**Reception robot: product brief**

**Who needs it and why**
- Showrooms and sales centres want a greeter that draws visitors in, talks, shows pages and gestures.
- It is a wheeled humanoid robot with a turning head and two moving arms. It should read at a glance as a uniformed hostess in red and white.
- We expect to build 20 a year.

**Size and mass**
- Height 1,600 mm, within 20 mm.
- Base no more than 750 mm long; whole robot no more than 700 mm wide.
- No more than 80 kg, for two people to load.

**What it does**
- Drives at 0.5 m/s or more on indoor floors, up slopes of 1:20 and over 5 mm edges.
- Stops for people ahead and at the top of a stair.
- Turns its head 80° each way, raises each straight arm forward to 100° from hanging, and bends each elbow 80°. The hands carry nothing.
- Shows pages on a touch display between 1,000 and 1,300 mm high.
- Runs 3 hours at 150 W from a 24 V battery.

**Visitors**
- Stays standing when pushed with 100 N at head height, from behind or from the side.
- Takes a 100 N sideways pull on a hand without damage.
- A moving arm presses a trapped finger with no more than 80 N.
- Emergency stop to ISO 13850 on the body, and a second one that works from across the room.
- Staff can roll a stopped robot away without tools.

**Environment and service**
- Indoors; wiped with wet cloths, and drinks get spilled on it.
- Battery, wheel drives, power electronics and computer can each be changed with the main body shells in place.

# The design

**What a push on the head asks of the base**

The hardest demand is 100 N at head height. The head's centre is at 1,455 mm, so the push makes 146 N m about the floor. My planning mass was 60 kg; the parts added up come to about 75 kg, or 738 N, with an estimated centre of mass 400 mm up. Battery, drives, an 8 mm steel chassis plate and, under it, a 6 kg steel ballast plate therefore sit at the bottom.

Legs would serve no purpose on showroom floors, so the robot rolls under a long skirt. Two driven 200 mm wheels steer by their difference in speed. Their axle lies 105 mm ahead of the middle, and two passive wheels carry the rear.

Swivel casters are the usual choice there. With an 80 mm wheel and 30 mm of trail, a caster sweeps a 70 mm radius inside the drum, and its contact can swing in to about 160 mm from the centreline. The robot then tips sideways at about 103 N, with hardly any margin. Double omni wheels have no trail and stand at 207 mm. The tipping line passes 225 mm from the centre of mass: 738 × 0.225 = 166 N m, or 114 N at the head. Without the ballast it would be 105 N, and only 91 N if the other parts came out as light as I planned; with it, those give about 100 N, which leaves no margin.

A push from behind lifts the omni wheels at 738 × 0.122 / 1.455 = 62 N. The robot leans 3.3° on to two fixed rollers that ride 10 mm clear of the floor, and there resists about 138 N. Two more rollers guard the rear. None takes weight off the tyres in normal running.

**Driving, edges and stairs**

Each 60 W motor gives 0.19 N m. Through a 50:1 gearhead at 85% that is 8 N m, or 80 N at the tyre, at 60 rpm and 0.63 m/s. Starting at 0.8 m/s² up a 1:20 slope takes 60 + 37 N and about 15 N of rolling drag, against 160 N from both wheels. A 5 mm edge at both omni wheels takes 306 × 21.8/45 = 148 N, and for that moment the motors can give twice their rated torque.

Thirteen sonars and three forward infrared rangers look for people. Four of the sonars watch the flanks, because the tail swings in a turn; the controller stops a turn when someone is near. Seven tilted rangers watch the floor. The front side ones see it 156 mm ahead of the axle. Stopping from 0.63 m/s at 2 m/s² would take 99 mm, plus 32 mm for a 50 ms delay, and leave only 25 mm. The controller therefore caps the speed at 0.55 m/s, which stops the robot in 76 + 28 mm and leaves 52 mm.

**Arms that give way**

Each shoulder has a self-locking worm gearmotor, which holds a raised arm without current. The straight arm needs about 1.35 × 9.81 × 0.12 + 0.6 × 9.81 × 0.39 = 3.9 N m. A slip clutch passes 6 N m, and the gear bears 12. Driving the arm straight from the worm would need fewer parts, but a child hanging on the hand would load the teeth.

A 100 N side pull at mid-hand acts 518 mm below the shoulder and makes 52 N m. A hollow C45 spindle carries it in two 6002 bearings, 31 mm between centres, so each sees 1.7 kN. Stress at the 15 mm seat is 51,750 / 304 = 170 MPa. The 5 mm S355 bracket below the housing sees about 165 MPa.

With the elbow bent, the same pull twists the upper arm by 28 N m. An open channel is easier to wire but weak in torsion. Closed 50 × 40 × 2 aluminium tube sees only 4 MPa. The forearm is a fork of 30 × 50 × 3 tube on two 14 mm steel pins in polymer bushes, so the elbow servo only turns it and carries no side load. The forearm needs about 0.9 N m; the servo is rated at 1.5, and its clutch slips at 2.5. At the crook, 43 mm from the axis, that is 58 N on a finger, or about 67 N with the arm fully raised, where the forearm's weight helps. A clutch of 3 N m would press with nearly 80 N there, and leave nothing for its scatter. An encoder beyond each clutch keeps the arm's true angle after a slip.

The head needs only yaw. A stepper of 0.45 N m drives it through a 3:1 belt. Reaching 45°/s in 0.2 s takes about 0.1 N m, against 0.9 rated.

**One spine, loose clothes**

Structure and skin are separate. Posts carry a deck, a welded 60 × 60 × 2 steel column, a waist plate, four chest posts and a shoulder plate. The head push makes 105 N m at the column's foot, about 12 MPa.

At 20 a year, injection moulds are out of proportion, and few powder printers take a drum or skirt of this size in one piece. These two are rotomoulded in PA6 with 4 mm walls and routed open. The torso halves and hem ring are vacuum formed in 3 mm ABS, which asks for draft. Helmet, arm covers, doors and trim are nylon powder prints, mostly 2 to 2.5 mm thick, where bosses and hooks need no tool. The tinted visor is formed acrylic. Brackets are laser-cut and bent, spindles and housings turned, and arm bones sawn and machined from stock tube. Motors, bearings, wheels, clutches and electronics are bought, except the controller board.

Nylon swells and moulded walls vary, so the skirt hangs from the waist with foam washers and wide holes. Its foot hangs free in a well in the hem ring. Spilled water collects there and leaves by two hoses; the well's inner wall stands 8 mm above its outer lip.

**Power, stopping and leads**

The 24 V, 25 Ah battery holds 600 Wh in a case of 4.6 litres. One of 20 Ah would run 3.2 h when new, but only 2.6 h at 80% capacity. A latching stop button at 1,200 mm on the back, another at 1,058 mm on the chest and a radio stop lie in series. The back's is reached only from behind; the chest's is for someone caught by an arm. The radio stop is bought as a set with its hand transmitter, which the staff keep by them. Any of the three drops the motor contactor and sets the spring-applied wheel brakes, while the computer stays on. A twist-lock knob at the back pulls both brakes off by cable.

The harness climbs beside the column through grommets. Head leads pass through a 16 mm bore in the neck spindle. Each elbow lead passes through an 8 mm bore at the shoulder, with a slack loop.

**Assembly and service**

The chassis is built first, then column and deck, then drum and hem ring. The wheel drives go in from below, the battery and power tray from behind. Skirt, shoulder plate, neck and torso halves follow, then the arms and head.

Service runs the same ways. A door in the drum passes the battery and the 190 mm wide power tray, which slides out with its other leads on once the battery is unplugged. A drive drops 4 mm, moves 10 mm inward and comes out downward. Computer and controller leave through a 200 × 266 mm hatch in the skirt.

**Check against the brief**

What is called missed below has still to be worked out and is not in the model that follows; it holds up release.

- Height: met, 1,602 mm over the crest. Base about 660 mm long and robot 600 mm wide: met.
- Mass: not shown yet; my estimate of about 75 kg lies only 5 kg under the limit, so the robot is to be weighed.
- Speed, slope and edges: met by calculation, with 0.55 m/s. Stopping for people and at stairs: to be tested; the stair margin is about 52 mm.
- Motions: met, with head ±90°, shoulder to 115° and elbow to 90°.
- Display: met, its window spans 1,094 to 1,216 mm.
- Look: drawn in red and white, with skirt and belt; whether visitors see a uniformed hostess at a glance is to be tried on them.
- Run time: 600/150 = 4 h when new, and 600 × 0.8 / 150 = 3.2 h at 80% capacity; to be tested.
- Push from behind: about 138 N, after a lean; to be tested.
- Push from the side: 114 N at 75 kg, or about 100 N if the parts come out as light as I planned; to be tested. If the robot weighs in light, the ballast plate must grow. I kept the base no wider than the arms, so the margin rests on the ballast.
- Pull on a hand: the arm and bracket stresses above are within yield; the shoulder plate, the elbow's bushes and the printed hand's stub are to be tested.
- Finger force: at most about 67 N at the elbow's crook; to be tested. At the shoulder it is missed: the clutch's 6 N m, with up to 3.9 N m from the arm's weight as it comes down, gives more than 80 N within about 125 mm of its axis. Cap, sleeve and torso must be reshaped so that none of the gaps there can close on a finger; how wide each gap stays through the whole swing has to be worked out.
- Stops: missed as yet. Both buttons and the radio stop's receiver are drawn, but ISO 13850 asks for a yellow background behind each button, which must be added and is not in the model yet; the stop circuit is to be tested to ISO 13850.
- Rolling away: the knob needs no tool; how hard the robot is to push against its gearheads is to be measured.
- Spills and wet cloths: to be tested, above all at the hatch's open vents, which face the computer and controller.
- Service with the body shells on: met for battery, power electronics and computer. For the wheel drives it is missed: they come out downward, so the robot must rest about 180 mm clear of the floor on a stand that cannot tip. Where that bears on the chassis, and how wide it stands, has to be worked out.
- Volume: the processes suit 20 a year; not costed.

Two more weak spots are mine. Sonars are blind close up, so whether they notice a person right beside the drum is to be tested. And an arm forced against its end stop by a visitor loads the stop screws far beyond the clutch's 6 N m. With 100 N at mid-hand, one M6 screw takes up to 52 / 0.0178 = 2,900 N; whether it bears that or must be thicker has to be worked out before release.

design.py (build123d, millimetres) builds the pieces and their assembly, and ends with product, the parts list, where each made piece names the folder of its shop programs. Part 1 of 5:

FILE: design.py
"""Reception robot: a wheeled greeter with a turning head and two gesturing arms. It faces -X; its left side is -Y."""

import math
from bisect import bisect
from functools import cache
from itertools import accumulate

from build123d import *


# ---------------------------------------------------------------- axes
AXLE_X, WHEEL_D, WHEEL_W, TRACK = -105, 200, 40, 472
AXLE_Z = WHEEL_D / 2
SHOULDER_X, SHOULDER_Z, ARM_Y = 15, 1203, 250
UPPER_ARM, FOREARM, HAND = 240, 215, 125
HEAD_Z, HEAD_R = 1455, 144
LEFT, RIGHT = -1, 1
SIDES = (LEFT, RIGHT)
SWING = {LEFT: -18, RIGHT: -2}  # upper arms, forward of plumb
BEND = 48  # both elbows
SHOULDER_RANGE, ELBOW_RANGE, HEAD_RANGE = (-25, 115), (0, 90), 90

# ---------------------------------------------------------------- skin
# Rows are (z, front, back, half width, fullness); fullness 2 is an ellipse, 4 nearly square.
ROTO_WALL, FORMED_WALL, PRINT_WALL, SLEEVE_WALL = 4, 3, 2.5, 2
GATHER = 0.1  # a rotomoulded wall comes out so much thicker at a step
TRIM = 5  # the moulds close this far under the open ends, which are routed away
DRUM_LOW, DRUM_TOP, DRUM_MOUTH_R = 35, 404, 195
DRUM = ((10, -294, 294, 272, 3.1), (50, -316, 316, 285, 3.1), (80, -322, 322, 288, 3.1), (130, -325, 325, 289, 3.1),
        (200, -321, 321, 289, 3), (270, -312, 312, 288, 2.8), (310, -305, 305, 287, 2.7), (330, -303, 303, 286, 2.7))
LEDGE_Z, DRUM_NECK_R, DRUM_EDGE, LAND_EDGE, WAIST_EDGE = 327, 275, 10, 7, 7
RING_R, RING_LOW, RING_TOP, RING_EDGE, RING_DRAFT = 284, 380, 417, 11, 3
WELL_R, WELL_FLOOR, WELL_EDGE = 241, DRUM_TOP + FORMED_WALL, 6
UPSTAND_R, UPSTAND_TOP = 208, RING_TOP + 8  # the well's inner wall is the higher one, so that what runs down the skirt stays out of the drum
DRAIN_ANGLE, DRAIN_THREAD, DRAIN_HOLE, DRAIN_L = 150, 10, 12, 32  # two hoses empty the well on to the floor
HOSE, HOSE_TAIL, HOSE_GRIP, HOSE_LOW = (7, 10), (5, 7.3, 8), 14, DRUM_LOW + 10  # the tail's bore, shank and barb
SKIRT_LOW = WELL_FLOOR + 5  # the skirt hangs from the waist into the ring's well, with room to swell and to lie off centre
WAIST_Z, WAIST_X = 968, 6
WAIST = (-124, 136, 141, 2.6)
SKIRT = ((SKIRT_LOW - TRIM, -238, 238, 238, 2), (445, -231, 234, 233, 2), (535, -216, 223, 221, 2), (620, -200, 205, 204, 2),
         (690, -183, 187, 187, 2), (724, -176, 179, 179, 2), (746, -180, 184, 184, 2), (765, -185, 191, 191, 2),
         (800, -175, 183, 184, 2.05), (880, -147, 157, 161, 2.3), (945, -127, 138, 143, 2.55), (WAIST_Z + 1, *WAIST))
HEM_Z, ARCH_RISE, ARCH_ANGLE, ARCH_FADE, SKIRT_SLOPE = 745, 48, 42, 190, 0.22  # the tunic's hem rises to an arch in front
SKIRT_MOUTH = (186, 206, 75)  # length, width and corner of the opening in the top flange
HATCH_Z, HATCH_OPENING, HATCH_LAP, HATCH_SCREWS, HATCH_VENTS = 588, (200, 266, 20), 12, (212, 190), 13  # computer and board come out through it
DOOR_Z, DOOR_OPENING, DOOR_LAP, DOOR_SCREWS = 182, (200, 232, 12), 15, (216, 180)  # battery and power tray come out at the back of the drum
TORSO_TOP, TORSO_DRAFT, ARMHOLE_D, NECK_HOLE_D, SEAM_GAP = 1313, 2.5, 54, 121, 0.2  # two halves with draft, which come off their tools
STRIP_W, STRIP_LAP, STRIP_PLAY, STRIP_LOW, STRIP_FROM = 14, 10, 0.2, 1012, 76  # the strips behind the torso's seam
TORSO = ((WAIST_Z + 0.5, *WAIST), (988, -124, 136, 142, 2.6), (1030, -122, 139, 152, 2.7), (1090, -122, 146, 172, 3),
         (1150, -122, 152, 190, 3.2), (1200, -122, 155, 195, 3.3), (1235, -119, 153, 193, 3.3), (1263, -109, 143, 181, 3.2),
         (1283, -91, 123, 158, 3), (1292, -70, 90, 112, 2.6), (1295, -55, 57, 60, 2.1), (1300, -46, 46, 47, 2), (TORSO_TOP, -43, 43, 43, 2))
BELT_LOW, BELT_HIGH, BELT_FRONT, BELT_T = 953, 986, -104, 1.6
BELT = (-126, 138, 143, 2.6)  # its inside
BUCKLE_X, BUCKLE_W, BUCKLE_H, BUCKLE_Z, BUCKLE_WINDOW = -146, 112, 34, 967, (100, 26, 2)
BUCKLE_LIP = 0.5  # it follows the skirt's rounded top edge so far in, and ends blunt
# The chest pod's rows run back from its face: (x, top, bottom, half width, widest at, fullness above, fullness below)
POD_FACE, POD_FLOOR, BEZEL_T, BEZEL_INSET = -156, -148, 7, 2
POD = ((POD_FACE, 1264, 1007, 139, 1185, 2.9, 2.1), (-144, 1273, 1003, 141, 1174, 2.55, 2.1), (-128, 1283, 999, 141, 1150, 2.15, 2.1),
       (-108, 1292, 997, 141, 1122, 1.9, 2.1), (-85, 1298, 1000, 138, 1106, 1.85, 2.1), (-60, 1301, 1010, 128, 1100, 1.9, 2.1))
POD_RIM, POD_CROWN_Z = ((-55, 32), (-71, 37), (-86, 45), (-95, 53), (-100, 64)), 1260  # over the shoulders it ends in an edge 1 mm high, along this line
SCREEN_Z, WINDOW_W, WINDOW_H, MIC_Z = 1155, 160, 122, 1241
CHEST_STOP_Z, CHEST_STOP_RING = 1058, (44, 36)  # a second stop button, under the screen, for someone caught by an arm
SHIELD_PROUD, SHIELD_TOP, SHIELD_LOW, SHIELD_HALF, SHIELD_WIDEST = 5, 768, 562, 86, 716
OVAL_Z, OVAL_W, OVAL_H, OVAL_SUNK = 672, 62, 122, 3
HEM_RANGER_Z, OVAL_RANGER_Z, BUCKLE_RANGER_Z, HEM_WINDOW = 465, 706, 963, (50, 17, 4)
COLLAR_R, COLLAR_LOW, COLLAR_TOP, BOWL_LOW = 58, 1285, 1321, 1323
BOWL_R, BOWL_RIM_Z, BOWL_TILT = 148, 1400, 16.5
SEAM_X, VISOR_Z, VISOR_W, VISOR_H = -12, 1442, 166, 126
VISOR_R, VISOR_T, VISOR_RIM_R, VISOR_LAP = HEAD_R - 1.2, 2.3, 90, 6
CREST_FRONT, CREST_BACK, CREST_W, CREST_T = -131, 80, 104, 3
SEAM_SCREW_ANGLES, BACK_SCREW_ANGLES = (45, -10), (26, 31)  # above level; aside and above level
SPEAKER_Z, SPEAKER_Y, SPEAKER_D, SPEAKER_CUTOUT, SPEAKER_PCD, GRILLE_D = 195, 292, 178, 124, 136, 146
SONAR_Z, SONAR_D, FRONT_SONARS = 152, 18, (-204, -106, 0, 106, 204)
REAR_SONARS = (-204, -135, 135, 204)  # the inner two flank the door
FLANK_SONARS, FLANK_SONAR_Z = (-130, 140), 250  # before and behind each loudspeaker, over the wheels; the tail swings out in a turn
STOP_X, STOP_Z, STOP_LAND = 157, 1200, 36  # the stop button stands between the shoulder blades, at the height of ISO 13850
CONTROL_X, CONTROL_Z, CONTROL_PAD, CONTROL_T = 281, 355, (156, 44, 6), 4  # charging socket, main switch and brake release lie in the drum's neck, at the back
CONTROL_OPENING, CONTROL_SCREW_ANGLE, CONTROL_PITCH = (116, 34, 10), 14, 38
CONTROL_HOLE, SOCKET_HOLE, RELEASE_L = 22.5, 16.5, 60  # IEC 60947-5-1 and GX16
# Arm rows are measured from the joint above; cap and mitten rows give both sides of the left one: (z, front, back, outer, inner, fullness)
CAP = ((-52, -49, 49, -48, 52, 4.5), (-25, -52, 52, -49, 52, 4.5), (0, -52, 52, -42, 52, 4.5), (20, -49, 49, -27, 52, 4.2),
       (35, -42, 42, -6, 52, 4), (44, -33, 33, 14, 51, 3.5), (48, -23, 23, 29, 47, 3))
COVER_W, COVER_LOW, COVER_INNER, COVER_T, CAP_WINDOW = 58, -45, 30, 2, (44, 62, 8)
UPPER_SLEEVE = ((-222, -30, 30, 36, 2.6), (-195, -33, 33, 37, 2.6), (-160, -39, 39, 39, 2.4), (-100, -43, 43, 41, 2.3), (-46, -42, 42, 41, 2.3))
BARREL_R, BARREL_L, ELBOW_CAP_T = 43, 92, 4
BARREL_MOUTH_R, BARREL_MOUTH_L = 40, 9
FORE_SLEEVE = ((-FOREARM, -35, 35, 35, 2.3), (-160, -42, 42, 41, 2.3), (-105, -46, 46, 44, 2.3), (-64, -41, 41, 42, 2.4), (-40, -30, 32, 38, 2.6), (-12, -27, 29, 36, 2.6))
PALM = ((-HAND, -19, -7, 15, 25, 2), (-119, -26, 3, 9, 30, 2.2), (-103, -31, 25, -2, 33, 2.4), (-80, -37, 42, -17, 34, 2.6),
        (-50, -45, 47, -30, 34, 2.6), (-20, -46, 45, -34, 34, 2.6), (-8, -42, 42, -32, 32, 2.5), (-0.5, -34, 34, -27, 27, 2.4))
THUMB = ((-91, -53, -43, 30, 40, 2), (-85, -58, -35, 22, 43, 2), (-68, -58, -21, 9, 41, 2.2), (-44, -55, -8, -10, 33, 2.3), (-22, -48, -2, -18, 25, 2.3), (-10, -34, -6, -12, 16, 2.2))

# ---------------------------------------------------------------- fasteners
CLEAR = {2.5: 2.9, 3: 3.4, 4: 4.5, 5: 5.5, 6: 6.6, 8: 9}
PITCH = {2.5: 0.45, 3: 0.5, 4: 0.7, 5: 0.8, 6: 1, 8: 1.25, 10: 1.5}
TAPPING_D, TAPPING_PILOT, TAPPING_CLEAR = 2.9, 2.3, 3.3
INSERT_D, INSERT_L = 5, 8  # M4 heat-set insert
WALL_INSERT_D, WALL_INSERT_L = 4, 4  # M3 heat-set insert
CLINCH = {4: (5.4, 7.9, 2), 5: (6.4, 8.7, 2)}  # self-clinching nuts, for sheet thinner than the screw: hole, body, height
RIVET_NUT, SMALL_RIVET_NUT = (9, 12), (5, 9)  # M6 and M3, flush head: hole and length
SHELL_HOLE, SHELL_WASHER = 7, (5.3, 15, 0, 1.2)  # M5 sealing washer; the wide hole lets nylon swell
TORSO_HOLE = 5  # for the torso's lower M4 screws, whose place the chest posts' length decides
SEAT_GRIP = 0.01  # bearing seats are k5 on the spindles and M7 in the housings
GROMMET, SMALL_GROMMET, PLATE_T = (38, 32, 2.5), (21, 17.5, 1.5), 5  # hole, bore and rim
HOOK_T, HOOK_W, HOOK_BARB, HOOK_PLAY = 1.3, 8, 0.8, 0.2

# ---------------------------------------------------------------- chassis
CHASSIS_Z, CHASSIS_T, CHASSIS, FRAME_T = 65, 8, (584, 530, 180), 4
CHASSIS_TOP = CHASSIS_Z + CHASSIS_T
BALLAST_X, BALLAST, BALLAST_T, BALLAST_SUNK = 55, (220, 180, 10), 20, 7  # under the chassis plate, between the wheel drives and the rear rollers
WHEEL_NOTCH_Y, WHEEL_NOTCH_L, MOTOR_NOTCH_Y, MOTOR_NOTCH_L = 198, 208, 58, 88
WHEEL_SHIFT = 10  # a wheel slides so far in to pass the drum's rim, and comes out downward with its motor and bracket
GEAR_FACE_Y, GEAR_FACE, GEAR_OFFSET, GEAR_PCD, GEAR_PILOT, GEAR_SHAFT = 209, 80, 15, 94, 34, 15  # 80 mm gearhead
MOTOR_L, BRAKE_D, BRAKE_L = 100, 66, 38
WHEEL_BRACKET_W, WHEEL_BRACKET_FOOT, WHEEL_BRACKET_TOP, WHEEL_BRACKET_SCREWS = 140, 57, 60, 116
HUB_AT, HUB_D, HUB_FLANGE, HUB_L, HUB_SPIGOT, HUB_PCD, RIM_D, WHEEL_WEB = 11, 72, 12, 26, 36, 56, 164, 8
KEY_W, KEY_L, KEY_SUNK, KEYWAY_TO = 5, 20, 3, 9.8  # DIN 6885 A
# The robot stands on its two drive wheels and two omni wheels. These have no trail to swing in or to need room, so they stand close to the drum's wall.
OMNI_AT, OMNI_D, OMNI_ROLLER, OMNI_ROWS, OMNI_SLEEVE = (190, 207), 100, (8, 18, 22), 19, (14, 42)  # rollers: number in a row, diameter, length
AXLE_BLOCK, AXLE_BLOCK_L, AXLE_BLOCK_SCREWS, AXLE_THREAD = 2 * (CHASSIS_Z - OMNI_D / 2), 56, 38, (8, 20, 24)  # thread: size, depth, drilled depth
# Four anti-tip rollers ride clear of the floor, of an edge of 5 mm and of the foot of a 1:20 slope, and take no weight off the drive wheels.
ROLLER_AT, ROLLER_D, ROLLER_W, ROLLER_PLATE, ROLLER_PLATE_T, ROLLER_HOLES = (278, 60), 40, 18, (26, 56, 4), 2, 42
ROLLER_CLEAR, PACKER_T = 10, FRAME_T  # the rear ones, which overhang less, stand lower by a packer
BATTERY_X, BATTERY, TRAY_T, TRAY_LIP, STRAP_W, STRAP_X, STRAP_FOOT, STRAP_PLAY = 125, (260, 160, 110), 1.5, 22, 24, 60, 20, 1.5
PAD, PAD_GAP, KEEPER_W, KEEPER_FOOT = (100, 15, 3), 2, 120, 27  # the keeper squeezes the foam at the battery's ends by a third
POST_D, POST_R, POST_ANGLES, UPPER_POST_D = 20, 182, (45, 90, 160), 16
DECK_TOP = DRUM_TOP - ROTO_WALL
DECK_R, DRUM_SCREW_R, HARNESS_Y, DECK_VENT = 240, 221, 120, (-125, 80)
# The power tray slides in two rails over the battery: front, back and half width; the rails' middle and length; their posts.
POWER_TRAY, POWER_Z, POWER_T, POWER_LIP, POWER_SCREW_AT = (-30, 285, 95), 212, 3, 19, (89, 12)
RAIL_L, RAIL_W, RAIL_Y, RAIL_GROOVE, RAIL_LIP, RAIL_PLAY, RAIL_FOOT = 316, 20, 102, 6, 4, 0.5, (24, 18)
RAIL_X, RAIL_POST_D, RAIL_SLEEVE = POWER_TRAY[1] - POWER_T - RAIL_L / 2, 12, (6.2, 8)  # steel sleeves keep the screws' pull off the nylon
RAIL_LOW, RAIL_TOP = POWER_Z - RAIL_FOOT[1], POWER_Z + POWER_T + RAIL_LIP
# Bought units: length, width, height, and the pitch of their fixing holes
WHEEL_DRIVER, CONVERTER, CONTACTOR, FUSE_HOLDER, SENSOR_HUB = (96, 60, 30, 86), (88, 62, 32, 78), (68, 40, 52, 58), (60, 24, 28, 50), (80, 46, 22, 70)
TERMINALS, AMPLIFIER, RECEIVER, COMPUTER = (130, 26, 24, 120), (84, 60, 28, 74), (80, 50, 24, 70), (180, 120, 50, 166)
SHUNT, STOP_RECEIVER = (88, 50, 30, 78), (70, 44, 24, 60)
RANGER_PITCH, RANGER_BODY, RANGER_EAR = 37, (29.5, 13, 13.5), 1.5  # Sharp GP2Y0A21 and GP2Y0A41
RANGER_SOCKET, RANGER_PLUG = (10, 12.4, 6), (8, 14.5, 4.5)  # JST PH, on one long side: width, reach from the line of the ears, height
RANGER_WAY, RANGER_WAY_AT = (12, 8, 2), -15  # the opening in which the lead bends, and through which its plug passes
RANGER_CUP, RANGER_CUP_AT, RANGER_HOLDER, RANGER_LEAD_D = (51, 32, 4), -7, (64, 27, 3), 10
# The step rangers look out under the drum's rim, ahead of every wheel and outside the tyres: place of the lens, way that it looks, and place of the lead's grommet
STEPS = (((-279, 0), 180, (-222, 0)), ((-230, 202), 118, (-205, 150)), ((60, 251), 90, (60, 190)), ((265, 150), 30, (200, 118)))
STEP_LENS_Z, STEP_TILT, STEP_MOUNT, STEP_MOUNT_SCREWS = 46, 55, (38, 46, 4), (-31, 24)

# ---------------------------------------------------------------- column
COLUMN, COLUMN_WALL, FOOT, FOOT_T, FOOT_HOLES = 60, 2, 150, 8, 120
WAIST_PLATE, WAIST_PLATE_TOP, WAIST_HARNESS_Y = (236, 256, 100), WAIST_Z - ROTO_WALL, 62
PANEL, PANEL_Z, PANEL_T, PANEL_BOLT_PITCH, COMPUTER_UP = (200, 310, 12), 590, 3, 286, -68
BOARD, BOARD_T, BOARD_UP, BOARD_HOLES, STANDOFF_D, STANDOFF_L = (170, 110, 3), 1.6, 65, (160, 100), 4.2, 12
# The middles of the board's sockets: those for the torso along its top, those for the base along its foot
SOCKETS = {**{f"{side} {name}": (s * x, 48) for side, s in (("left", LEFT), ("right", RIGHT)) for name, x in (("motor", 70.5), ("elbow", 56.5), ("encoder", 39), ("limit", 25))},
           "stepper": (-12, 48), "home": (12, 48), "servo power": (-70, -48), "power": (-54, -48), "stop": (-36, -48), "chest stop": (27, -48), "coil": (-26, -48),
           "charger": (-15, -48), "left brake": (-79, -12), "right brake": (-79, -24), "radio stop": (79, -32),
           "left wheel": (16, -48), "right wheel": (38, -48), "hub": (60, -48), "serial": (79, -18), "hem ranger": (79, -4), "oval ranger": (79, 9), "buckle ranger": (-79, 4)}
WAIST_RING_T, WAIST_RING_H, SIDE_SCREW_AT, BUCKLE_SCREW_AT, MOUNT_SCREW_AT = 4, 12, (26, 997), (38, 976), (70, 1139)
MOUNT_NOTCH = (16, 7, 3)
WAIST_LEG_D, WAIST_LEG_HOLE, WAIST_FLOAT, WAIST_WASHER = 8, 10, 2, (16, 3)  # foam washers take up the skirt's wall, so that it is no part of the torso's stack

# ---------------------------------------------------------------- shoulders; places are measured out from the middle
SHOULDER_PLATE, SHOULDER_PLATE_X, SHOULDER_PLATE_TOP = (230, 330, 70), 21, 1155
UPPER_POSTS = (110, 124)
BRACKET_T, BRACKET_FOOT, BRACKET_SCREW, MOTOR_BRACKET_W = 3, 25, 17, 58
BEARING_BRACKET_W, BEARING_BRACKET_T, BEARING_BEND_R, BEARING_FOOT, BEARING_FOOT_SCREWS = 70, 5, 7.5, 38, (17, 31)
WORM_FACE, WORM_BOX, WORM_CAN, WORM_SHAFT, WORM_HOLES, WORM_PILOT = 93, (52, 72, 36), (38, 62), (12, 21), (38, 14, -28), 18
WORM_TOP = WORM_BOX[0] / 2
WORM_KEY_W, WORM_KEY_L, WORM_KEY_SUNK = 4, 14, 2.5  # DIN 6885 A
CLUTCH_AT, CLUTCH_D, CLUTCH_L = 99, 36, 32
SPINDLE_AT, SPINDLE_D, SPINDLE_BORE, SPINDLE_FLAT, SPINDLE_COLLAR, LEAD_AT = 116, 15, 8, 6, 19.5, 139
VANE_T, VANE_R, VANE_HUB_R, VANE_BEYOND = 2, 31, 13, 1.5  # the limit switch trips so many degrees past the range
ENCODER_D, ENCODER_L, ENCODER_PITCH, ENCODER_EAR, ENCODER_HUB = 36, 6, 44, 2.5, (24, 4.5)
HOUSING_AT, HOUSING_L, HOUSING_D, HOUSING_FLANGE, HOUSING_PCD, HOUSING_LIP = 159, 54, 48, (70, 6), 60, (26, 14)
DOWEL_D, DOWEL_L = 3, 10
DOWEL_SLOT = (DOWEL_D + 1, DOWEL_D + 0.02)  # length and width
SHOULDER_BEARING, NECK_BEARING = (15, 32, 9, 20.4), (25, 42, 9, 30.4)  # 6002 and 6905: bore, outside, width, inner ring
SHOULDER_CIRCLIP, NECK_CIRCLIP = (14.3, 19.5, 1), (23.9, 30, 1.2)  # DIN 471: groove, outside, thickness
FLANGE_D, FLANGE_T, FLANGE_PCD, STOP_R, STOP_ANGLE = 52, 9, 40, 18.5, 106  # the heads of M6 screws meet 4.6 degrees past the range
OPTO_SLOT, OPTO_PITCH, OPTO_REACH = 22, 19, 15

# ---------------------------------------------------------------- arms
# Both channels are closed, of stock rectangular tube: a side pull on the bent arm twists the upper one with up to 28 N m.
UPPER_BONE, BONE_T, UPPER_BONE_TOP, UPPER_BONE_LOW, ARM_LEAD_Z = (50, 40), 2, 20, -UPPER_ARM - 28, -165
FORE_BONE, FORE_T, FORE_BONE_TOP, FORE_BONE_LOW, FORK_ROOT, FORK_R, FORK_LEAD_IN = (30, 50), 3, 24, -210, -45, 6, 1
UPPER_BONE_BACK, UPPER_BONE_HALF, FORE_BONE_BACK, FORE_BONE_HALF = (size / 2 for size in (*UPPER_BONE, *FORE_BONE))
UPPER_BONE_IN, FORK_IN = UPPER_BONE_HALF - BONE_T, FORE_BONE_HALF - FORE_T
SERVO, SERVO_END, SERVO_HOLES, HORN = (40, 34, 61), 13, (22, 24, 42), (20, 1)
ARM_BLOCK_PLAY = 0.3  # the tube's inside scatters by 0.26; the block is faced to length
ARM_BLOCK, ARM_BLOCK_L, ARM_BLOCK_BORE, ARM_BLOCK_SCREW = 40, 2 * UPPER_BONE_IN - ARM_BLOCK_PLAY, 24, 16
# The forearm turns on two pins in plain bearings; the servo only drives it, through a serrated shaft and a slip clutch.
PIN_D, PIN_PLAY, PIN_BORE, PIN_FLANGE, PIN_PCD, ELBOW_BUSH = 14, 0.05, 10, (36, 3), 28, (16, 22, 1.5)  # bush: outside, flange, its thickness
# A shim on the idle bush's flange takes the fork's thrust toward the servo, whose case lies right behind that bush.
ELBOW_SHIM, PIN_SHORT = (14, 20, 0.5), 0.5  # DIN 988: bore, outside, thickness; the pins end so far short of the cheeks' inside
SERRATION, SERRATION_PLAY = (28, 6.9, 8.1), 0.02  # DIN 5481 7 x 8: teeth, root and tip; the play is on the diameter
ELBOW_SHAFT_L, ELBOW_SHAFT_AT, ELBOW_CLUTCH_L = 30, 6, 10
# A spring pin through both cheeks, behind and below the axis, meets the fork's ears 3 degrees past straight and their tails 3 degrees past square.
ELBOW_STOP_D, ELBOW_STOP_AT = 6, 19
# An encoder in the barrel's other end reads a magnet in the pin, and so knows the forearm's angle when the clutch has slipped.
ELBOW_ENCODER, ELBOW_ENCODER_AT, ELBOW_ENCODER_PITCH, ELBOW_ENCODER_EAR, ELBOW_LUG, MAGNET = (30, 7), 33, 66, 2, (10, 6.5), (12, 3.5, 6)
ARM_GLAND_THREAD, ARM_GLAND_L = (10, 8, 10, 1), (6, 14)  # M10x1: size, depth, drilled depth, pitch; the gland's thread and body
ARM_SOCKET_Z, ARM_SOCKET_HOLE, ARM_SOCKET_L, ARM_PLUG = -31, 10.2, 11, (18, 22)  # M8 connector in the outer cheek; its angled plug's axis and tail
FLANGE_FACE = ARM_Y - UPPER_BONE_HALF
CAP_SCREWS, UPPER_SCREWS, FORE_SCREWS, HAND_SCREWS = ((-6, -39), (6, -39)), (-75, -150), (-95,), (-180, -198)
SEAT_T, STUB, STUB_L, FORK_PLAY = 4, (22, 40, 3), 44, 1.2
STUB_X = FORE_BONE_BACK - FORE_T - STUB[0] / 2

# ---------------------------------------------------------------- neck and head
NECK_UNDER, NECK_BRIDGE_W, NECK_LEGS = 1240, 92, (-68, 106)
NECK_TOP = NECK_UNDER + BRACKET_T
NECK_HOUSING_L, NECK_HOUSING_D, NECK_HOUSING_FLANGE, NECK_PCD, NECK_LIP = 54, 50, (62, 14), 51, (36, 6)
NECK_BORE, NECK_SHANK, NECK_FLANGE_D, HEAD_PCD = 16, 30, 60, 46
PULLEY_Z, PULLEY_W, PULLEY_HUB, PULLEY_BORE = 1252, 12, 8, 26
BELT_PITCH, BIG_TEETH, SMALL_TEETH, TIMING_BELT, STEPPER_X = 3, 60, 20, (9, 1.4), 72.5  # HTD 270-3M-9
STEPPER, STEPPER_L, STEPPER_HOLES, STEPPER_PILOT = 42, 48, 31, 22  # NEMA 17
FLAG_R, FLAG_W, FLAG_PCD, BUFFER_R, BUFFER_ANGLE = 44, 14, 48, 39, 113  # the flag meets a buffer 3.5 degrees past the range
STOP_PIN_D, STOP_PIN_L, BUFFER_D, COLLAR_LEG_R, COLLAR_LEG_ANGLE = 8, 25, 12, 46, 40
BOWL_FLOOR, STAY_D, STAY_WEB, STAY_WEB_FROM = 7, 14, 4, 40
HEAD_BRACKET_W, HEAD_BRACKET = 70, ((32, BOWL_LOW + BOWL_FLOOR + BONE_T / 2), (-44, BOWL_LOW + BOWL_FLOOR + BONE_T / 2), (-44, 1385), (-70, 1385), (-70, 1500))
CAMERA_Z, EYES_Z, CAMERA_PITCH, EYES_PITCH, HEAD_LEAD_D = 1478, 1438, 24, 50, 12


# ================================================================ sculpted bodies
def profile_of(rows):
    """The sizes at a fraction of the way along rows, on curves that pass through them and never overshoot; and fractions that crowd where they turn."""
    steps = [math.hypot(b[0] - a[0], max(abs(v - u) for u, v in zip(a[1:5], b[1:5]))) for a, b in zip(rows, rows[1:])]
    rates = [[(v - u) / h for u, v in zip(a, b)] for a, b, h in zip(rows, rows[1:], steps)]
    slopes = [rates[0], *([2 * p * q / (p + q) if p * q > 0 else 0 for p, q in zip(a, b)] for a, b in zip(rates, rates[1:])), rates[-1]]
    run = [0, *accumulate(steps)]

    @cache
    def sizes(fraction):
        k = min(max(bisect(run, fraction * run[-1]) - 1, 0), len(steps) - 1)
        t, h = (fraction * run[-1] - run[k]) / steps[k], steps[k]
        return [(1 + 2 * t) * (1 - t) ** 2 * a + t * (1 - t) ** 2 * h * p + t * t * (3 - 2 * t) * b + t * t * (t - 1) * h * q
                for a, b, p, q in zip(rows[k], rows[k + 1], slopes[k], slopes[k + 1])]

    fine = [k / 400 for k in range(401)]
    spacing = [min(h / 2.5 + 0.25 * max(a - f * run[-1], f * run[-1] - a - h, 0) for a, h in zip(run, steps)) for f in fine]
    count = [0, *accumulate(run[-1] / 400 / s for s in spacing[1:])]
    total = round(count[-1])
    marks = [(bisect(count, c := count[-1] * k / total) - 1, c) for k in range(1, total)]
    return sizes, [0, *((i + (c - count[i]) / (count[i + 1] - count[i])) / 400 for i, c in marks), 1]


def oval_point(x0, x1, y0, y1, fullness, angle, widest=None):
    """A point of the full oval that fills x0..x1 and y0..y1 and is widest at x = widest; fullness may be (toward x1, toward x0)."""
    c, s, widest = math.cos(angle), math.sin(angle), (x0 + x1) / 2 if widest is None else widest
    n = fullness[c < 0] if isinstance(fullness, tuple) else fullness
    r = (abs(c) ** n + abs(s) ** n) ** (-1 / n)
    return widest + r * c * (x1 - widest if c > 0 else widest - x0), (y0 + y1) / 2 + r * s * (y1 - y0) / 2


def sculpt(rows, wall=0.0, ends=(0, 0), widest=None, warp=None, half=0, points=36):
    """A smooth solid through rows along Z, or the body that lies wall inside it; ends shift its two end faces.
    warp moves each point of the skin; half (1 or -1) gives only that side of x = widest, and a little more."""
    rows = [r if len(r) == 6 else (*r[:3], -r[3], r[3], r[4]) for r in rows]
    sizes, marks = profile_of(rows)

    def plain(f, angle):
        z, *box, n = sizes(f)
        return Vector(*oval_point(*box, n, angle, widest), z)

    def normal(skin, f, angle):
        return (skin(f, angle + 0.01) - skin(f, angle - 0.01)).cross(skin(f + 0.002, angle) - skin(f - 0.002, angle)).normalized()

    def outside(f, angle):
        return warp(plain(f, angle), normal(plain, f, angle)) if warp else plain(f, angle)

    if half:
        angles = [math.radians(90 - 90 * half + (96 + bool(wall) * 3) * (2 * k / points - 1)) for k in range(points + 1)]
    else:
        angles = [math.tau * k / points for k in range(points)]
    wires = []
    for f in marks:
        ring = [outside(f, a) - normal(outside, f, a) * wall if wall else outside(f, a) for a in angles]
        if f in (0, 1):
            ring = [Vector(p.X, p.Y, sizes(f)[0] + ends[int(f)]) for p in ring]
        elif not all(rows[0][0] + ends[0] + 0.1 < p.Z < rows[-1][0] + ends[1] - 0.1 for p in ring):
            continue
        edge = Edge.make_spline(ring, periodic=not half, parameters=list(range(points + 1)))
        wires.append(Wire([edge, Edge.make_line(ring[-1], ring[0])] if half else [edge]))
    return Solid.make_loft(wires)


def oval(x0, x1, y0, y1, fullness, widest=None, points=40):
    """The face of a full oval, for a sketch."""
    ring = [oval_point(x0, x1, y0, y1, fullness, math.tau * k / points, widest) for k in range(points)]
    return Face(Wire([Edge.make_spline([Vector(*p) for p in ring], periodic=True, parameters=list(range(points + 1)))]))


def on_skin(body, start, way):
    """The place where a line from start first meets body; its z points out of the body."""
    point, normal = min(body.find_intersection_points(Axis(start, way)), key=lambda hit: (hit[0] - Vector(start)).length)
    normal = normal if normal.dot(Vector(way)) < 0 else -normal
    return facing(point, normal, Vector(0, 0, 1).cross(normal))


def ray(turn, rise):
    """The direction turned from the back toward the right, and raised."""
    t, r = math.radians(turn), math.radians(rise)
    return Vector(math.cos(t) * math.cos(r), math.sin(t) * math.cos(r), math.sin(r))


def facing(point, way, across=None):
    """The place at point whose z runs along way."""
    return Location(Plane(point, x_dir=across, z_dir=way))


def outward(side, x, out, z):
    """The place on one side whose z runs outward and whose y is up."""
    return facing((x, side * out, z), (0, side, 0), (-side, 0, 0))


def forward(x, y, z):
    return facing((x, y, z), (-1, 0, 0), (0, -1, 0))


def backward(x, y, z):
    return facing((x, y, z), (1, 0, 0), (0, 1, 0))


def circle(pcd, count=4, start=45):
    return [Pos(*(ray(start + 360 * k / count, 0) * (pcd / 2))) for k in range(count)]


def corners(length, width):
    return [Pos(i * length / 2, j * width / 2) for i in (-1, 1) for j in (-1, 1)]


def pair(pitch):
    return [Pos(i * pitch / 2, 0) for i in (-1, 1)]


def within(frames, places, z=0, flip=False):
    """Each place in each frame, raised by z, and turned over if flip."""
    return [f * p * Pos(0, 0, z) * Rot(180 * flip, 0, 0) for f in frames for p in places]


def block(x0, x1, y0, y1, z0, z1, mode=Mode.ADD):
    """A box between its corners, in the part being built."""
    return add(Solid.make_box(abs(x1 - x0), abs(y1 - y0), abs(z1 - z0), Plane((min(x0, x1), min(y0, y1), min(z0, z1)))), mode=mode)


def rounds(places, d, z0, z1, mode=Mode.ADD):
    """Cylinders of diameter d from z0 to z1 along the z of each place, in the part being built."""
    return add([Solid.make_cylinder(d / 2, abs(z1 - z0), Plane(p * Pos(0, 0, min(z0, z1)))) for p in places], mode=mode)


def bores(places, d, z0, z1):
    return rounds(places, d, z0, z1, Mode.SUBTRACT)


def slabs(places, size, z0, z1, mode=Mode.ADD):
    """Prisms of a rounded rectangle (length, width, corner) along the z of each place, in the part being built."""
    with BuildSketch(mode=Mode.PRIVATE) as outline:
        RectangleRounded(*size)
    return add([Solid.extrude(p * Pos(0, 0, z0) * outline.face(), Plane(p).z_dir * (z1 - z0)) for p in places], mode=mode)


def turned(profile):
    """The section of a round piece from its (radius, z) corners, to revolve about Z."""
    return Face(Wire.make_polygon([(r, 0, z) for r, z in profile]))


def folded(line, t, plane, inside=None):
    """The section of sheet of thickness t along a centre line, bent square with an inside radius of t unless another is given."""
    inside = inside or t
    points = [Vector(*p) for p in line]
    ways = [(b - a).normalized() for a, b in zip(points, points[1:])]
    lefts = [Vector(-w.Y, w.X) * (t / 2) for w in ways]
    shifts = [lefts[0], *(a + b for a, b in zip(lefts, lefts[1:])), lefts[-1]]
    face = Face(Wire.make_polygon([*(p + s for p, s in zip(points, shifts)), *reversed([p - s for p, s in zip(points, shifts)])]))
    for p, s, a, b in zip(points[1:], shifts[1:], ways, ways[1:]):
        inward = s * a.cross(b).Z
        for corner, radius in ((p + inward, inside), (p - inward, inside + t)):
            face = face.fillet_2d(radius, [face.vertices().sort_by_distance(corner)[0]])
    return plane * face


ORIGIN = [Location()]
FRONT_VIEW = Plane((0, 0, 0), x_dir=(0, 0, 1), z_dir=(1, 0, 0))  # a sketch's x is height, and it extrudes toward the back
SPEAKERS = [outward(s, 0, SPEAKER_Y, SPEAKER_Z) for s in SIDES]
CONTROL_PANEL, STOP_AT = backward(CONTROL_X, 0, CONTROL_Z), backward(STOP_X, 0, STOP_Z)
SOCKET_AT, SWITCH_AT, RELEASE_AT = (CONTROL_PANEL * Pos(k * CONTROL_PITCH, 0) for k in (-1, 0, 1))
CONTROL_SCREWS = [Pos(0, 0, CONTROL_Z) * facing(way * (DRUM_NECK_R + PRINT_WALL), way) for s in SIDES for way in [ray(s * CONTROL_SCREW_ANGLE, 0)]]


def close_top(row, z, edge, wall):
    """Ends the part being built wall under z, and rounds its edge there; row is the outside's section."""
    _, front, back, half, fullness = row
    r, rings = edge - wall, []
    for k in range(9):
        turn = math.radians(10 * k)
        grow = 0.2 * edge + r * math.cos(turn) - edge
        level = z - wall - r * (math.sin(math.radians(80)) - math.sin(turn))
        rings.append((Pos(0, 0, level) * oval(front - grow, back + grow, -half - grow, half + grow, fullness, points=48)).outer_wire())
    add(Solid.make_box(800, 800, 40, Plane((-400, -400, rings[0].center().Z + 0.1))) - Solid.make_loft(rings), mode=Mode.SUBTRACT)


def land(d, slope, depth, wall):
    """A flat of diameter d that stands on a cone, or the body that lies wall inside it."""
    rim = d / 2 + (LAND_EDGE - wall) * math.tan(math.radians(slope / 2)) - GATHER * wall / math.sin(math.radians(slope))
    section = turned([(0, -wall), (rim, -wall), (rim + depth / math.tan(math.radians(slope)), -wall - depth), (0, -wall - depth)])
    return Solid.revolve(section.fillet_2d(LAND_EDGE - wall, [section.vertices().sort_by_distance((rim, 0, -wall))[0]]), 360, Axis.Z)


@cache
def drum_skin(wall=0):
    return sculpt(DRUM, wall, points=48)


@cache
def drum_body(wall=0):
    with BuildPart() as body:
        add(drum_skin(wall))
        split(bisect_by=Plane.XY.offset(DRUM_LOW - TRIM - wall), keep=Keep.TOP)
        close_top(DRUM[-1], LEDGE_Z, DRUM_EDGE, wall)
        r, cove, top = DRUM_NECK_R - wall, LEDGE_Z + 3 - (0.4 + GATHER) * wall, DRUM_TOP - wall
        neck = turned([(0, cove - 6), (r + 6, cove - 6), (r - GATHER * wall, cove + GATHER * wall), (r, top), (0, top)])
        revolve(neck.fillet_2d(DRUM_EDGE - wall, [neck.vertices().sort_by_distance((r, 0, top))[0]]), Axis.Z)
        add([place * land(SPEAKER_D - 4, 45, 14, wall) for place in SPEAKERS])
    return body.part


def arch(point, normal):
    turn = abs(math.degrees(math.atan2(point.Y, -point.X)))
    across = math.cos(math.pi / 2 * min(turn / ARCH_ANGLE, 1)) ** 2
    lift = ARCH_RISE * across * math.cos(math.pi / 2 * min(abs(point.Z - HEM_Z) / ARCH_FADE, 1)) ** 2
    return point + Vector(SKIRT_SLOPE * lift, 0, lift)


@cache
def skirt_body(wall=0):
    with BuildPart() as body:
        add(sculpt(SKIRT, wall, (-(wall > 0), 0), warp=arch, points=48))
        if wall >= 0:
            close_top(SKIRT[-1], WAIST_Z, WAIST_EDGE, wall)
    return body.part


@cache
def torso_body(half, wall=0):
    """The front (-1) or back (1) of the torso, with draft away from the seam."""
    def drafted(point, normal):
        lean = math.tan(math.radians(TORSO_DRAFT)) * (point.X - SHOULDER_X) * half
        return point - Vector(0, normal.Y, max(normal.Z, 0) ** 3 * 0.6) * lean
    return sculpt(TORSO, wall, (-bool(wall), bool(wall)), SHOULDER_X, drafted, half, points=24)


def torso_form(half, wall=0):
    """The same, with the flat for the stop button on the back."""
    return torso_body(half, wall) + STOP_AT * land(STOP_LAND, 30, 8, wall) if half > 0 else torso_body(half, wall)


def belt_body(grow):
    front, back, half, fullness = BELT
    return Solid.extrude(Pos(0, 0, BELT_LOW) * oval(front - grow, back + grow, -half - grow, half + grow, fullness), (0, 0, BELT_HIGH - BELT_LOW))


def pod_outline(row, inset=0):
    x, top, low, half, widest, *fullness = row
    return oval(low + inset, top - inset, inset - half, half - inset, tuple(fullness), widest)


@cache
def pod_body(wall=0):
    return Solid.make_loft([(FRONT_VIEW.offset(row[0]) * pod_outline(row, 1.3 * wall)).outer_wire() for row in POD])


# ================================================================ places
DRIVES = [outward(s, AXLE_X, GEAR_FACE_Y, AXLE_Z) for s in SIDES]
GEAR_HOLES = within([Pos(0, GEAR_OFFSET)], circle(GEAR_PCD))
FOOT_UNDER = CHASSIS_Z - FRAME_T - AXLE_Z
BRACKET_FOOT_HOLES = [facing((s * WHEEL_BRACKET_SCREWS / 2, FOOT_UNDER, z), (0, -1, 0)) for s in SIDES for z in (-23, -43)]
OMNIS = [outward(s, *OMNI_AT, OMNI_D / 2) for s in SIDES]
AXLE_BLOCKS = within(OMNIS, ORIGIN, -OMNI_SLEEVE[1] / 2)
AXLE_BLOCK_HOLES = [facing((s * AXLE_BLOCK_SCREWS / 2, -AXLE_BLOCK / 2, -AXLE_BLOCK / 2), (0, -1, 0)) for s in SIDES]
ROLLERS = [Pos(end * ROLLER_AT[0], s * ROLLER_AT[1], CHASSIS_Z - PACKER_T * (end > 0)) for end in (-1, 1) for s in SIDES]
ROLLER_SCREWS = [Pos(0, s * ROLLER_HOLES / 2) for s in SIDES]
BALLAST_HOLES = within([Pos(BALLAST_X, 0)], corners(BALLAST[0] - 30, BALLAST[1] - 30))
STRAP_HALF = BATTERY[1] / 2 + STRAP_PLAY + TRAY_T
STRAP_PITCH = 2 * (STRAP_HALF + STRAP_FOOT - 7)
TRAY_HOLES = corners(2 * STRAP_X, STRAP_PITCH)
KEEPER_HOLES = [Pos(KEEPER_FOOT - 10, s * (KEEPER_W / 2 - 8)) for s in SIDES]
POSTS = [Pos(*(ray(s * turn, 0) * POST_R)) for turn in POST_ANGLES for s in SIDES]
ON_CHASSIS, ON_DECK = Pos(0, 0, CHASSIS_TOP), Pos(0, 0, DECK_TOP)
BATTERY_END = BATTERY[0] / 2 + PAD_GAP
TRAY, KEEPER = ON_CHASSIS * Pos(BATTERY_X, 0), ON_CHASSIS * Pos(BATTERY_X + BATTERY_END, 0)
STRAPS = within([TRAY], pair(2 * STRAP_X), TRAY_T)
PADS = [TRAY * face(end * BATTERY_END, 0, TRAY_LIP - PAD[1] / 2) for face, end in ((backward, -1), (forward, 1))]
RAILS = [Pos(RAIL_X, s * RAIL_Y, POWER_Z) * Rot(0, 0, 180 * (s < 0)) for s in SIDES]
RAIL_HOLES = pair(RAIL_L - RAIL_FOOT[0])
RAIL_POSTS = within([Pos(RAIL_X, s * RAIL_Y) for s in SIDES], RAIL_HOLES)
POWER_SCREWS = [backward(POWER_TRAY[1], s * POWER_SCREW_AT[0], POWER_Z - POWER_SCREW_AT[1]) for s in SIDES]
# On the power tray, from its inner end to the door; the fuses come first to hand.
ON_POWER = Pos(0, 0, POWER_Z + POWER_T)
WHEEL_DRIVERS, SHUNT_AT = [ON_POWER * Pos(38, s * 58) * Rot(0, 0, 180 * (s > 0)) for s in SIDES], ON_POWER * Pos(38, 0)
CONVERTERS, CONTACTOR_AT = [ON_POWER * Pos(135, s * 56) * Rot(0, 0, 180 * (s > 0)) for s in (RIGHT, LEFT)], ON_POWER * Pos(135, 0)
TERMINALS_AT, CHARGE_DIODE_AT = ON_POWER * Pos(222, -16) * Rot(0, 0, 90), ON_POWER * Pos(212, 72)
FUSE_AT, CHARGE_FUSE_AT = (ON_POWER * Pos(260, s * 42) * Rot(0, 0, 90) for s in SIDES)
POWER_UNIT_HOLES = [f * p for frames, unit in ((WHEEL_DRIVERS, WHEEL_DRIVER), (CONVERTERS, CONVERTER), ([CONTACTOR_AT], CONTACTOR), ([SHUNT_AT], SHUNT),
                                                 ([FUSE_AT, CHARGE_FUSE_AT, CHARGE_DIODE_AT], FUSE_HOLDER), ([TERMINALS_AT], TERMINALS))
                    for f in frames for p in pair(unit[3])]
SENSOR_HUB_AT = ON_CHASSIS * Pos(190, 156)
SENSOR_HUB_HOLES = within([SENSOR_HUB_AT], pair(SENSOR_HUB[3]))
STEP_SIDES = [(step, s) for step in STEPS for s in (SIDES if step[0][1] else (RIGHT,))]
STEP_MOUNTS = [Pos(x, s * y, CHASSIS_Z) * Rot(0, 0, s * turn) for ((x, y), turn, _), s in STEP_SIDES]
STEP_LEAD_HOLES = [Pos(x, s * y) for (_, _, (x, y)), s in STEP_SIDES]
STEP_SEAT = facing((0, 0, STEP_LENS_Z - CHASSIS_Z), ray(0, STEP_TILT - 90), (0, 1, 0)) * Pos(0, 0, -RANGER_BODY[2])
STEP_RANGERS = within(STEP_MOUNTS, [STEP_SEAT])
STEP_MOUNT_HOLES = [Pos(STEP_MOUNT_SCREWS[0], s * STEP_MOUNT_SCREWS[1] / 2) for s in SIDES]
DRAINS = [Pos(*(ray(s * DRAIN_ANGLE, 0) * DRUM_SCREW_R)) for s in SIDES]
DRUM_SCREWS = circle(2 * DRUM_SCREW_R, 6, 0)
DECK_GROMMETS = [Pos(0, s * HARNESS_Y) for s in SIDES]
WAIST_GROMMETS = [Pos(WAIST_X, s * WAIST_HARNESS_Y) for s in SIDES] + [Pos(WAIST_X + WAIST_HARNESS_Y, 0)]
SHOULDER_GROMMETS = [Pos(-42, s * 108) for s in SIDES] + [Pos(0, 0), Pos(92, -88)]
UPPER_POST_PLACES = within([Pos(WAIST_X, 0)], corners(*UPPER_POSTS))
WAIST_SCREWS = within([Pos(WAIST_X, 0)], [Pos(105, 0), Pos(-105, 0), *corners(70, 222)])
BACK_PANEL = backward(COLUMN / 2, 0, PANEL_Z)
PANEL_BOLTS = [Pos(0, i * PANEL_BOLT_PITCH / 2) for i in (-1, 1)]
COMPUTER_HOLES = corners(COMPUTER[3], COMPUTER[1] - 40)
COMPUTER_NUTS = within([Pos(0, COMPUTER_UP)], COMPUTER_HOLES)
BOARD_SCREWS = corners(*BOARD_HOLES) + [Pos(0, s * BOARD_HOLES[1] / 2) for s in SIDES]
BOARD_POSTS = within([Pos(0, BOARD_UP)], BOARD_SCREWS)
AMPLIFIER_AT, RECEIVER_AT, STOP_RECEIVER_AT = Pos(120, 70), Pos(120, -70), Pos(65, 140)  # on the deck, under the hatch
DECK_UNIT_HOLES = [f * p for f, unit in ((AMPLIFIER_AT, AMPLIFIER), (RECEIVER_AT, RECEIVER), (STOP_RECEIVER_AT, STOP_RECEIVER)) for p in pair(unit[3])]

SHOULDERS = [outward(s, SHOULDER_X, 0, SHOULDER_Z) for s in SIDES]
SPINDLES = [f * Rot(0, 0, s * SWING[s]) for f, s in zip(SHOULDERS, SIDES)]
HOUSINGS = [f * Pos(0, 0, HOUSING_AT) * Rot(0, 0, s * sum(SHOULDER_RANGE) / 2) for f, s in zip(SHOULDERS, SIDES)]
AXIS_HEIGHT = SHOULDER_Z - SHOULDER_PLATE_TOP
WORM_SCREWS = [Pos(i * WORM_HOLES[0] / 2, y) for i in (-1, 1) for y in WORM_HOLES[1:]]
MOTOR_FOOT_HOLES = [facing((x, -AXIS_HEIGHT, BRACKET_SCREW), (0, -1, 0)) for x in (-16, 16)]
BEARING_FOOT_HOLES = [facing((x, -AXIS_HEIGHT, -z), (0, -1, 0)) for x in (-25, 25) for z in BEARING_FOOT_SCREWS]
DRIVE_FOOT_HOLES = within(SHOULDERS, within([Pos(0, 0, WORM_FACE)], MOTOR_FOOT_HOLES) + within([Pos(0, 0, HOUSING_AT)], BEARING_FOOT_HOLES))

LIMIT_SWITCH = facing((0, VANE_R - 4 + OPTO_REACH, -BEARING_BRACKET_T), (0, 0, -1), (-1, 0, 0))
HOUSING_STOPS = [Pos(*(ray(-90 + i * STOP_ANGLE, 0) * STOP_R)) for i in (-1, 1)]
FLANGE_STOP = Pos(0, -STOP_R)
UPPER_ARMS = [Pos(SHOULDER_X, s * ARM_Y, SHOULDER_Z) * Rot(0, SWING[s], 0) for s in SIDES]
ELBOWS = [f * Pos(0, 0, -UPPER_ARM) for f in UPPER_ARMS]
FOREARMS = [f * Rot(0, BEND, 0) for f in ELBOWS]
BOTH_WAYS = [outward(s, 0, 0, 0) for s in SIDES]
IDLE_SIDE, DRIVE_SIDE = BOTH_WAYS
ARM_BLOCKS = within(SPINDLES, ORIGIN, ARM_Y + UPPER_BONE_IN - ARM_BLOCK_L)
SERVO_SCREWS = within([IDLE_SIDE], [Pos(i * SERVO_HOLES[0] / 2, y) for i in (-1, 1) for y in SERVO_HOLES[1:]])
PIN_SCREWS, PIN_OUT = circle(PIN_PCD), FORE_BONE_HALF + PIN_FLANGE[1]
ELBOW_STOP = outward(LEFT, ELBOW_STOP_AT, UPPER_BONE_HALF, -UPPER_ARM - ELBOW_STOP_AT)
ELBOW_ENCODER_SEAT, ARM_LEAD_HOLE = outward(LEFT, 0, ELBOW_ENCODER_AT, -UPPER_ARM), outward(LEFT, 0, UPPER_BONE_HALF, ARM_LEAD_Z)
CAP_SEATS = [backward(UPPER_BONE_BACK, y, z) for y, z in CAP_SCREWS]
UPPER_SEATS = [backward(UPPER_BONE_BACK, 0, z) for z in UPPER_SCREWS]
FORE_SEATS, HAND_SEATS = ([backward(FORE_BONE_BACK, 0, z) for z in heights] for heights in (FORE_SCREWS, HAND_SCREWS))

NECK_FOOT_HOLES = [Pos(x, y) for x in (NECK_LEGS[0] - 16, NECK_LEGS[1] + 16) for y in (-30, 30)]
STEPPER_SCREWS = within([Pos(STEPPER_X, 0)], corners(STEPPER_HOLES, STEPPER_HOLES))
HOME_SWITCH = Pos(4 - FLAG_R - OPTO_REACH, 0) * Rot(0, 0, 90)
BUFFERS = [Pos(*(ray(180 + i * BUFFER_ANGLE, 0) * BUFFER_R)) for i in (-1, 1)]
COLLAR_LEGS = [Pos(*(ray(s * COLLAR_LEG_ANGLE, 0) * COLLAR_LEG_R)) for s in SIDES]
MOUNT_HOLES = {half: [Pos(SHOULDER_PLATE_X + half * (SHOULDER_PLATE[0] / 2 - 10), s * 52) for s in SIDES] for half in (-1, 1)}
HEAD = Pos(0, 0, HEAD_Z)
BOWL_RIM = Pos(0, 0, BOWL_RIM_Z - HEAD_Z) * Rot(0, -BOWL_TILT, 0)
SEAM_SCREWS = [facing(ray(s * 90, rise) * HEAD_R, ray(s * 90, rise)) for s in SIDES for rise in SEAM_SCREW_ANGLES]
BACK_SCREWS = [facing(way * HEAD_R, way) for s in SIDES for way in [ray(s * BACK_SCREW_ANGLES[0], BACK_SCREW_ANGLES[1])]]
HEAD_UNITS = [forward(HEAD_BRACKET[-1][0] - BONE_T / 2, 0, z) for z in (CAMERA_Z, EYES_Z)]
HEAD_UNIT_HOLES = [f * p for f, pitch in zip(HEAD_UNITS, (CAMERA_PITCH, EYES_PITCH)) for p in pair(pitch)]
SCREEN = forward(POD_FLOOR, 0, SCREEN_Z)
CHEST_STOP_AT = forward(POD_FLOOR, 0, CHEST_STOP_Z)
SCREEN_HOLES = corners(196, 100)
BEZEL_HOOKS = [forward(POD_FLOOR, y, z) * Rot(0, 0, turn) for y, z, turn in ((-120, 1190, 0), (120, 1190, 180), (0, 1030, -90))]
BUCKLE_RANGER = forward(BUCKLE_X + BUCKLE_WINDOW[2] + RANGER_BODY[2], 0, BUCKLE_RANGER_Z) * Rot(0, 0, 180)  # its socket is uppermost
FRONT_LEAD_HOLES = ((forward(0, 0, 1110), 24), (forward(0, 0, CHEST_STOP_Z), 24), (forward(0, 0, BUCKLE_RANGER_Z - RANGER_WAY_AT), RANGER_LEAD_D))


@cache
def sonar_places():
    ends = [on_skin(drum_body(), (end * 400, y, SONAR_Z), (-end, 0, 0)) for end, ys in ((-1, FRONT_SONARS), (1, REAR_SONARS)) for y in ys]
    return ends + [on_skin(drum_body(), (x, s * 400, FLANK_SONAR_Z), (0, -s, 0)) for s in SIDES for x in FLANK_SONARS]


@cache
def door_screws():
    return [on_skin(drum_skin(-PRINT_WALL), (400, p.position.X, DOOR_Z + p.position.Y), (-1, 0, 0)) for p in corners(*DOOR_SCREWS)]


@cache
def skirt_rangers():
    """The backs of the ranger above the hem and of the one in the oval."""
    skins = [on_skin(skirt_body(), (-400, 0, z), (1, 0, 0)).position for z in (HEM_RANGER_Z, OVAL_RANGER_Z)]
    return [forward(p.X - proud + RANGER_BODY[2], 0, p.Z) for p, proud in zip(skins, (-1, SHIELD_PROUD + 1))]


@cache
def shield_screws():
    return [on_skin(skirt_body(), (-400, 0, OVAL_Z + up), (1, 0, 0)) for up in (2, -38)]


@cache
def hatch_screws():
    return [on_skin(skirt_body(-PRINT_WALL), (400, p.position.X, HATCH_Z + p.position.Y), (-1, 0, 0)) for p in corners(*HATCH_SCREWS)]


@cache
def mount_screws(half):
    return [on_skin(torso_body(half), (half * 400, s * MOUNT_SCREW_AT[0], MOUNT_SCREW_AT[1]), (-half, 0, 0)) for s in SIDES]


@cache
def side_screws():
    return [on_skin(torso_body(1), (SIDE_SCREW_AT[0], s * 400, SIDE_SCREW_AT[1]), (0, -s, 0)) for s in SIDES]


@cache
def buckle_screws():
    return [on_skin(torso_body(-1), (-400, s * BUCKLE_SCREW_AT[0], BUCKLE_SCREW_AT[1]), (1, 0, 0)) for s in SIDES]


@cache
def belt_screws():
    return [on_skin(belt_body(BELT_T), (400, s * 30, BELT_LOW + 6), (-1, 0, 0)) for s in SIDES]


def drum_inserts():
    """Brass threads in the wall, a little under its face, for the loudspeakers, the door and the switch panel."""
    return within(SPEAKERS, circle(SPEAKER_PCD), -0.2) + within(door_screws() + CONTROL_SCREWS, ORIGIN, -PRINT_WALL - 0.2)


@cache
def skirt_inserts():
    """The same for the shield, the hatch and the belt."""
    gaps = [(on_skin(skirt_body(), p.position, -Plane(p).z_dir).position - p.position).length for p in belt_screws()]
    return within(shield_screws(), ORIGIN, -0.2) + within(hatch_screws(), ORIGIN, -PRINT_WALL - 0.2) + [p * Pos(0, 0, -gap - 0.4) for p, gap in zip(belt_screws(), gaps)]


# ================================================================ shells and trim
def flange_holes(z):
    """(place, diameter) of the holes that drum and hem ring share."""
    return [(p, d) for places, d in ((DRUM_SCREWS, SHELL_HOLE), (DRAINS, DRAIN_HOLE)) for p in within(ORIGIN, places, z)]


def drum_holes():
    """(place, diameter) of each hole that is drilled in the drum."""
    return [*((p, SMALL_GROMMET[0]) for p in sonar_places()), *((p, WALL_INSERT_D) for p in drum_inserts()), *flange_holes(DRUM_TOP)]


def drilled(holes, depth=9):
    for d in sorted({d for _, d in holes}):
        bores([p for p, size in holes if size == d], d, -depth, 6)


DOOR = backward(0, 0, DOOR_Z)


def make_drum():
    with BuildPart() as part:
        add(drum_body())
        add(drum_body(ROTO_WALL), mode=Mode.SUBTRACT)
        block(-400, 400, -400, 400, 0, DRUM_LOW, Mode.SUBTRACT)
        bores(ORIGIN, 2 * DRUM_MOUTH_R, DECK_TOP - 1, DRUM_TOP + 1)
        bores(SPEAKERS, SPEAKER_CUTOUT, -9, 1)
        slabs([DOOR], DOOR_OPENING, 280, 340, Mode.SUBTRACT)
        slabs([CONTROL_PANEL], CONTROL_OPENING, -20, 0, Mode.SUBTRACT)
        drilled(drum_holes())
    return part.part


def make_door():
    """Covers the way to the battery and the power tray; no lead goes to it"""
    length, height, corner = DOOR_OPENING
    with BuildPart() as part:
        slabs([DOOR], (length + 2 * DOOR_LAP, height + 2 * DOOR_LAP, corner + DOOR_LAP), 280, 340)
        add(drum_skin(-PRINT_WALL), mode=Mode.INTERSECT)
        add(drum_skin(), mode=Mode.SUBTRACT)
        bores(door_screws(), CLEAR[3], -5, 3)
    return part.part


def make_switch_panel():
    """Carries the charging socket, the main switch and the brake release, inside the drum's outline"""
    with BuildPart() as part:
        slabs([CONTROL_PANEL], CONTROL_PAD, -20, 0)
        fillet(part.edges().group_by(Axis.X)[-1], 1.5)
        bores(ORIGIN, 2 * DRUM_NECK_R, LEDGE_Z, DRUM_TOP)
        slabs([CONTROL_PANEL], CONTROL_OPENING, -20, -CONTROL_T, Mode.SUBTRACT)
        drilled([(SWITCH_AT, CONTROL_HOLE), (SOCKET_AT, SOCKET_HOLE), (RELEASE_AT, SOCKET_HOLE)])
        bores(CONTROL_SCREWS, CLEAR[3], -5, 0)
        bores(CONTROL_SCREWS, 6.5, 0, 15)
    return part.part


def ring_body(wall=0, low=RING_LOW):
    """The hem ring as a solid cap with a well between its lip and its upstand, or its room."""
    slope, top, floor, crown = math.tan(math.radians(RING_DRAFT)), RING_TOP - wall, WELL_FLOOR - wall, UPSTAND_TOP - wall
    rim, lip, foot = (RING_R - wall - (top - RING_LOW) * slope, top), (WELL_R + wall + (top - WELL_FLOOR) * slope, top), (WELL_R + wall - wall * slope, floor)
    root, brow = (UPSTAND_R - wall + wall * slope, floor), (UPSTAND_R - wall - (crown - WELL_FLOOR) * slope, crown)
    section = turned([(0, low), (RING_R - wall + (RING_LOW - low) * slope, low), rim, lip, foot, root, brow, (0, crown)])
    edge, cove = WELL_EDGE - wall, WELL_EDGE - FORMED_WALL + wall
    for (r, z), radius in ((rim, RING_EDGE - wall), (lip, edge), (foot, cove), (root, cove), (brow, edge)):
        section = section.fillet_2d(radius, [section.vertices().sort_by_distance((r, 0, z))[0]])
    with BuildPart() as body:
        revolve(section, Axis.Z)
    return body.part


def make_hem_ring():
    with BuildPart() as part:
        add(ring_body())
        add(ring_body(FORMED_WALL, RING_LOW - 1), mode=Mode.SUBTRACT)
        bores(ORIGIN, 2 * DRUM_MOUTH_R, DRUM_TOP, UPSTAND_TOP + 1)
        drilled(flange_holes(WELL_FLOOR))
    return part.part


def skirt_holes():
    return [*((p, WAIST_LEG_HOLE) for p in within(ORIGIN, WAIST_SCREWS, WAIST_Z)), *((p, WALL_INSERT_D) for p in skirt_inserts())]


def ranger_slots():
    """(place, size) of the skirt's openings for the ranger above the hem and for the shield's cup."""
    hem, middle = skirt_rangers()
    return [(hem, HEM_WINDOW), (middle * Pos(0, RANGER_CUP_AT), (RANGER_CUP[0] + 0.4, RANGER_CUP[1] + 0.4, RANGER_CUP[2] + 0.2))]


HATCH = backward(0, 0, HATCH_Z)
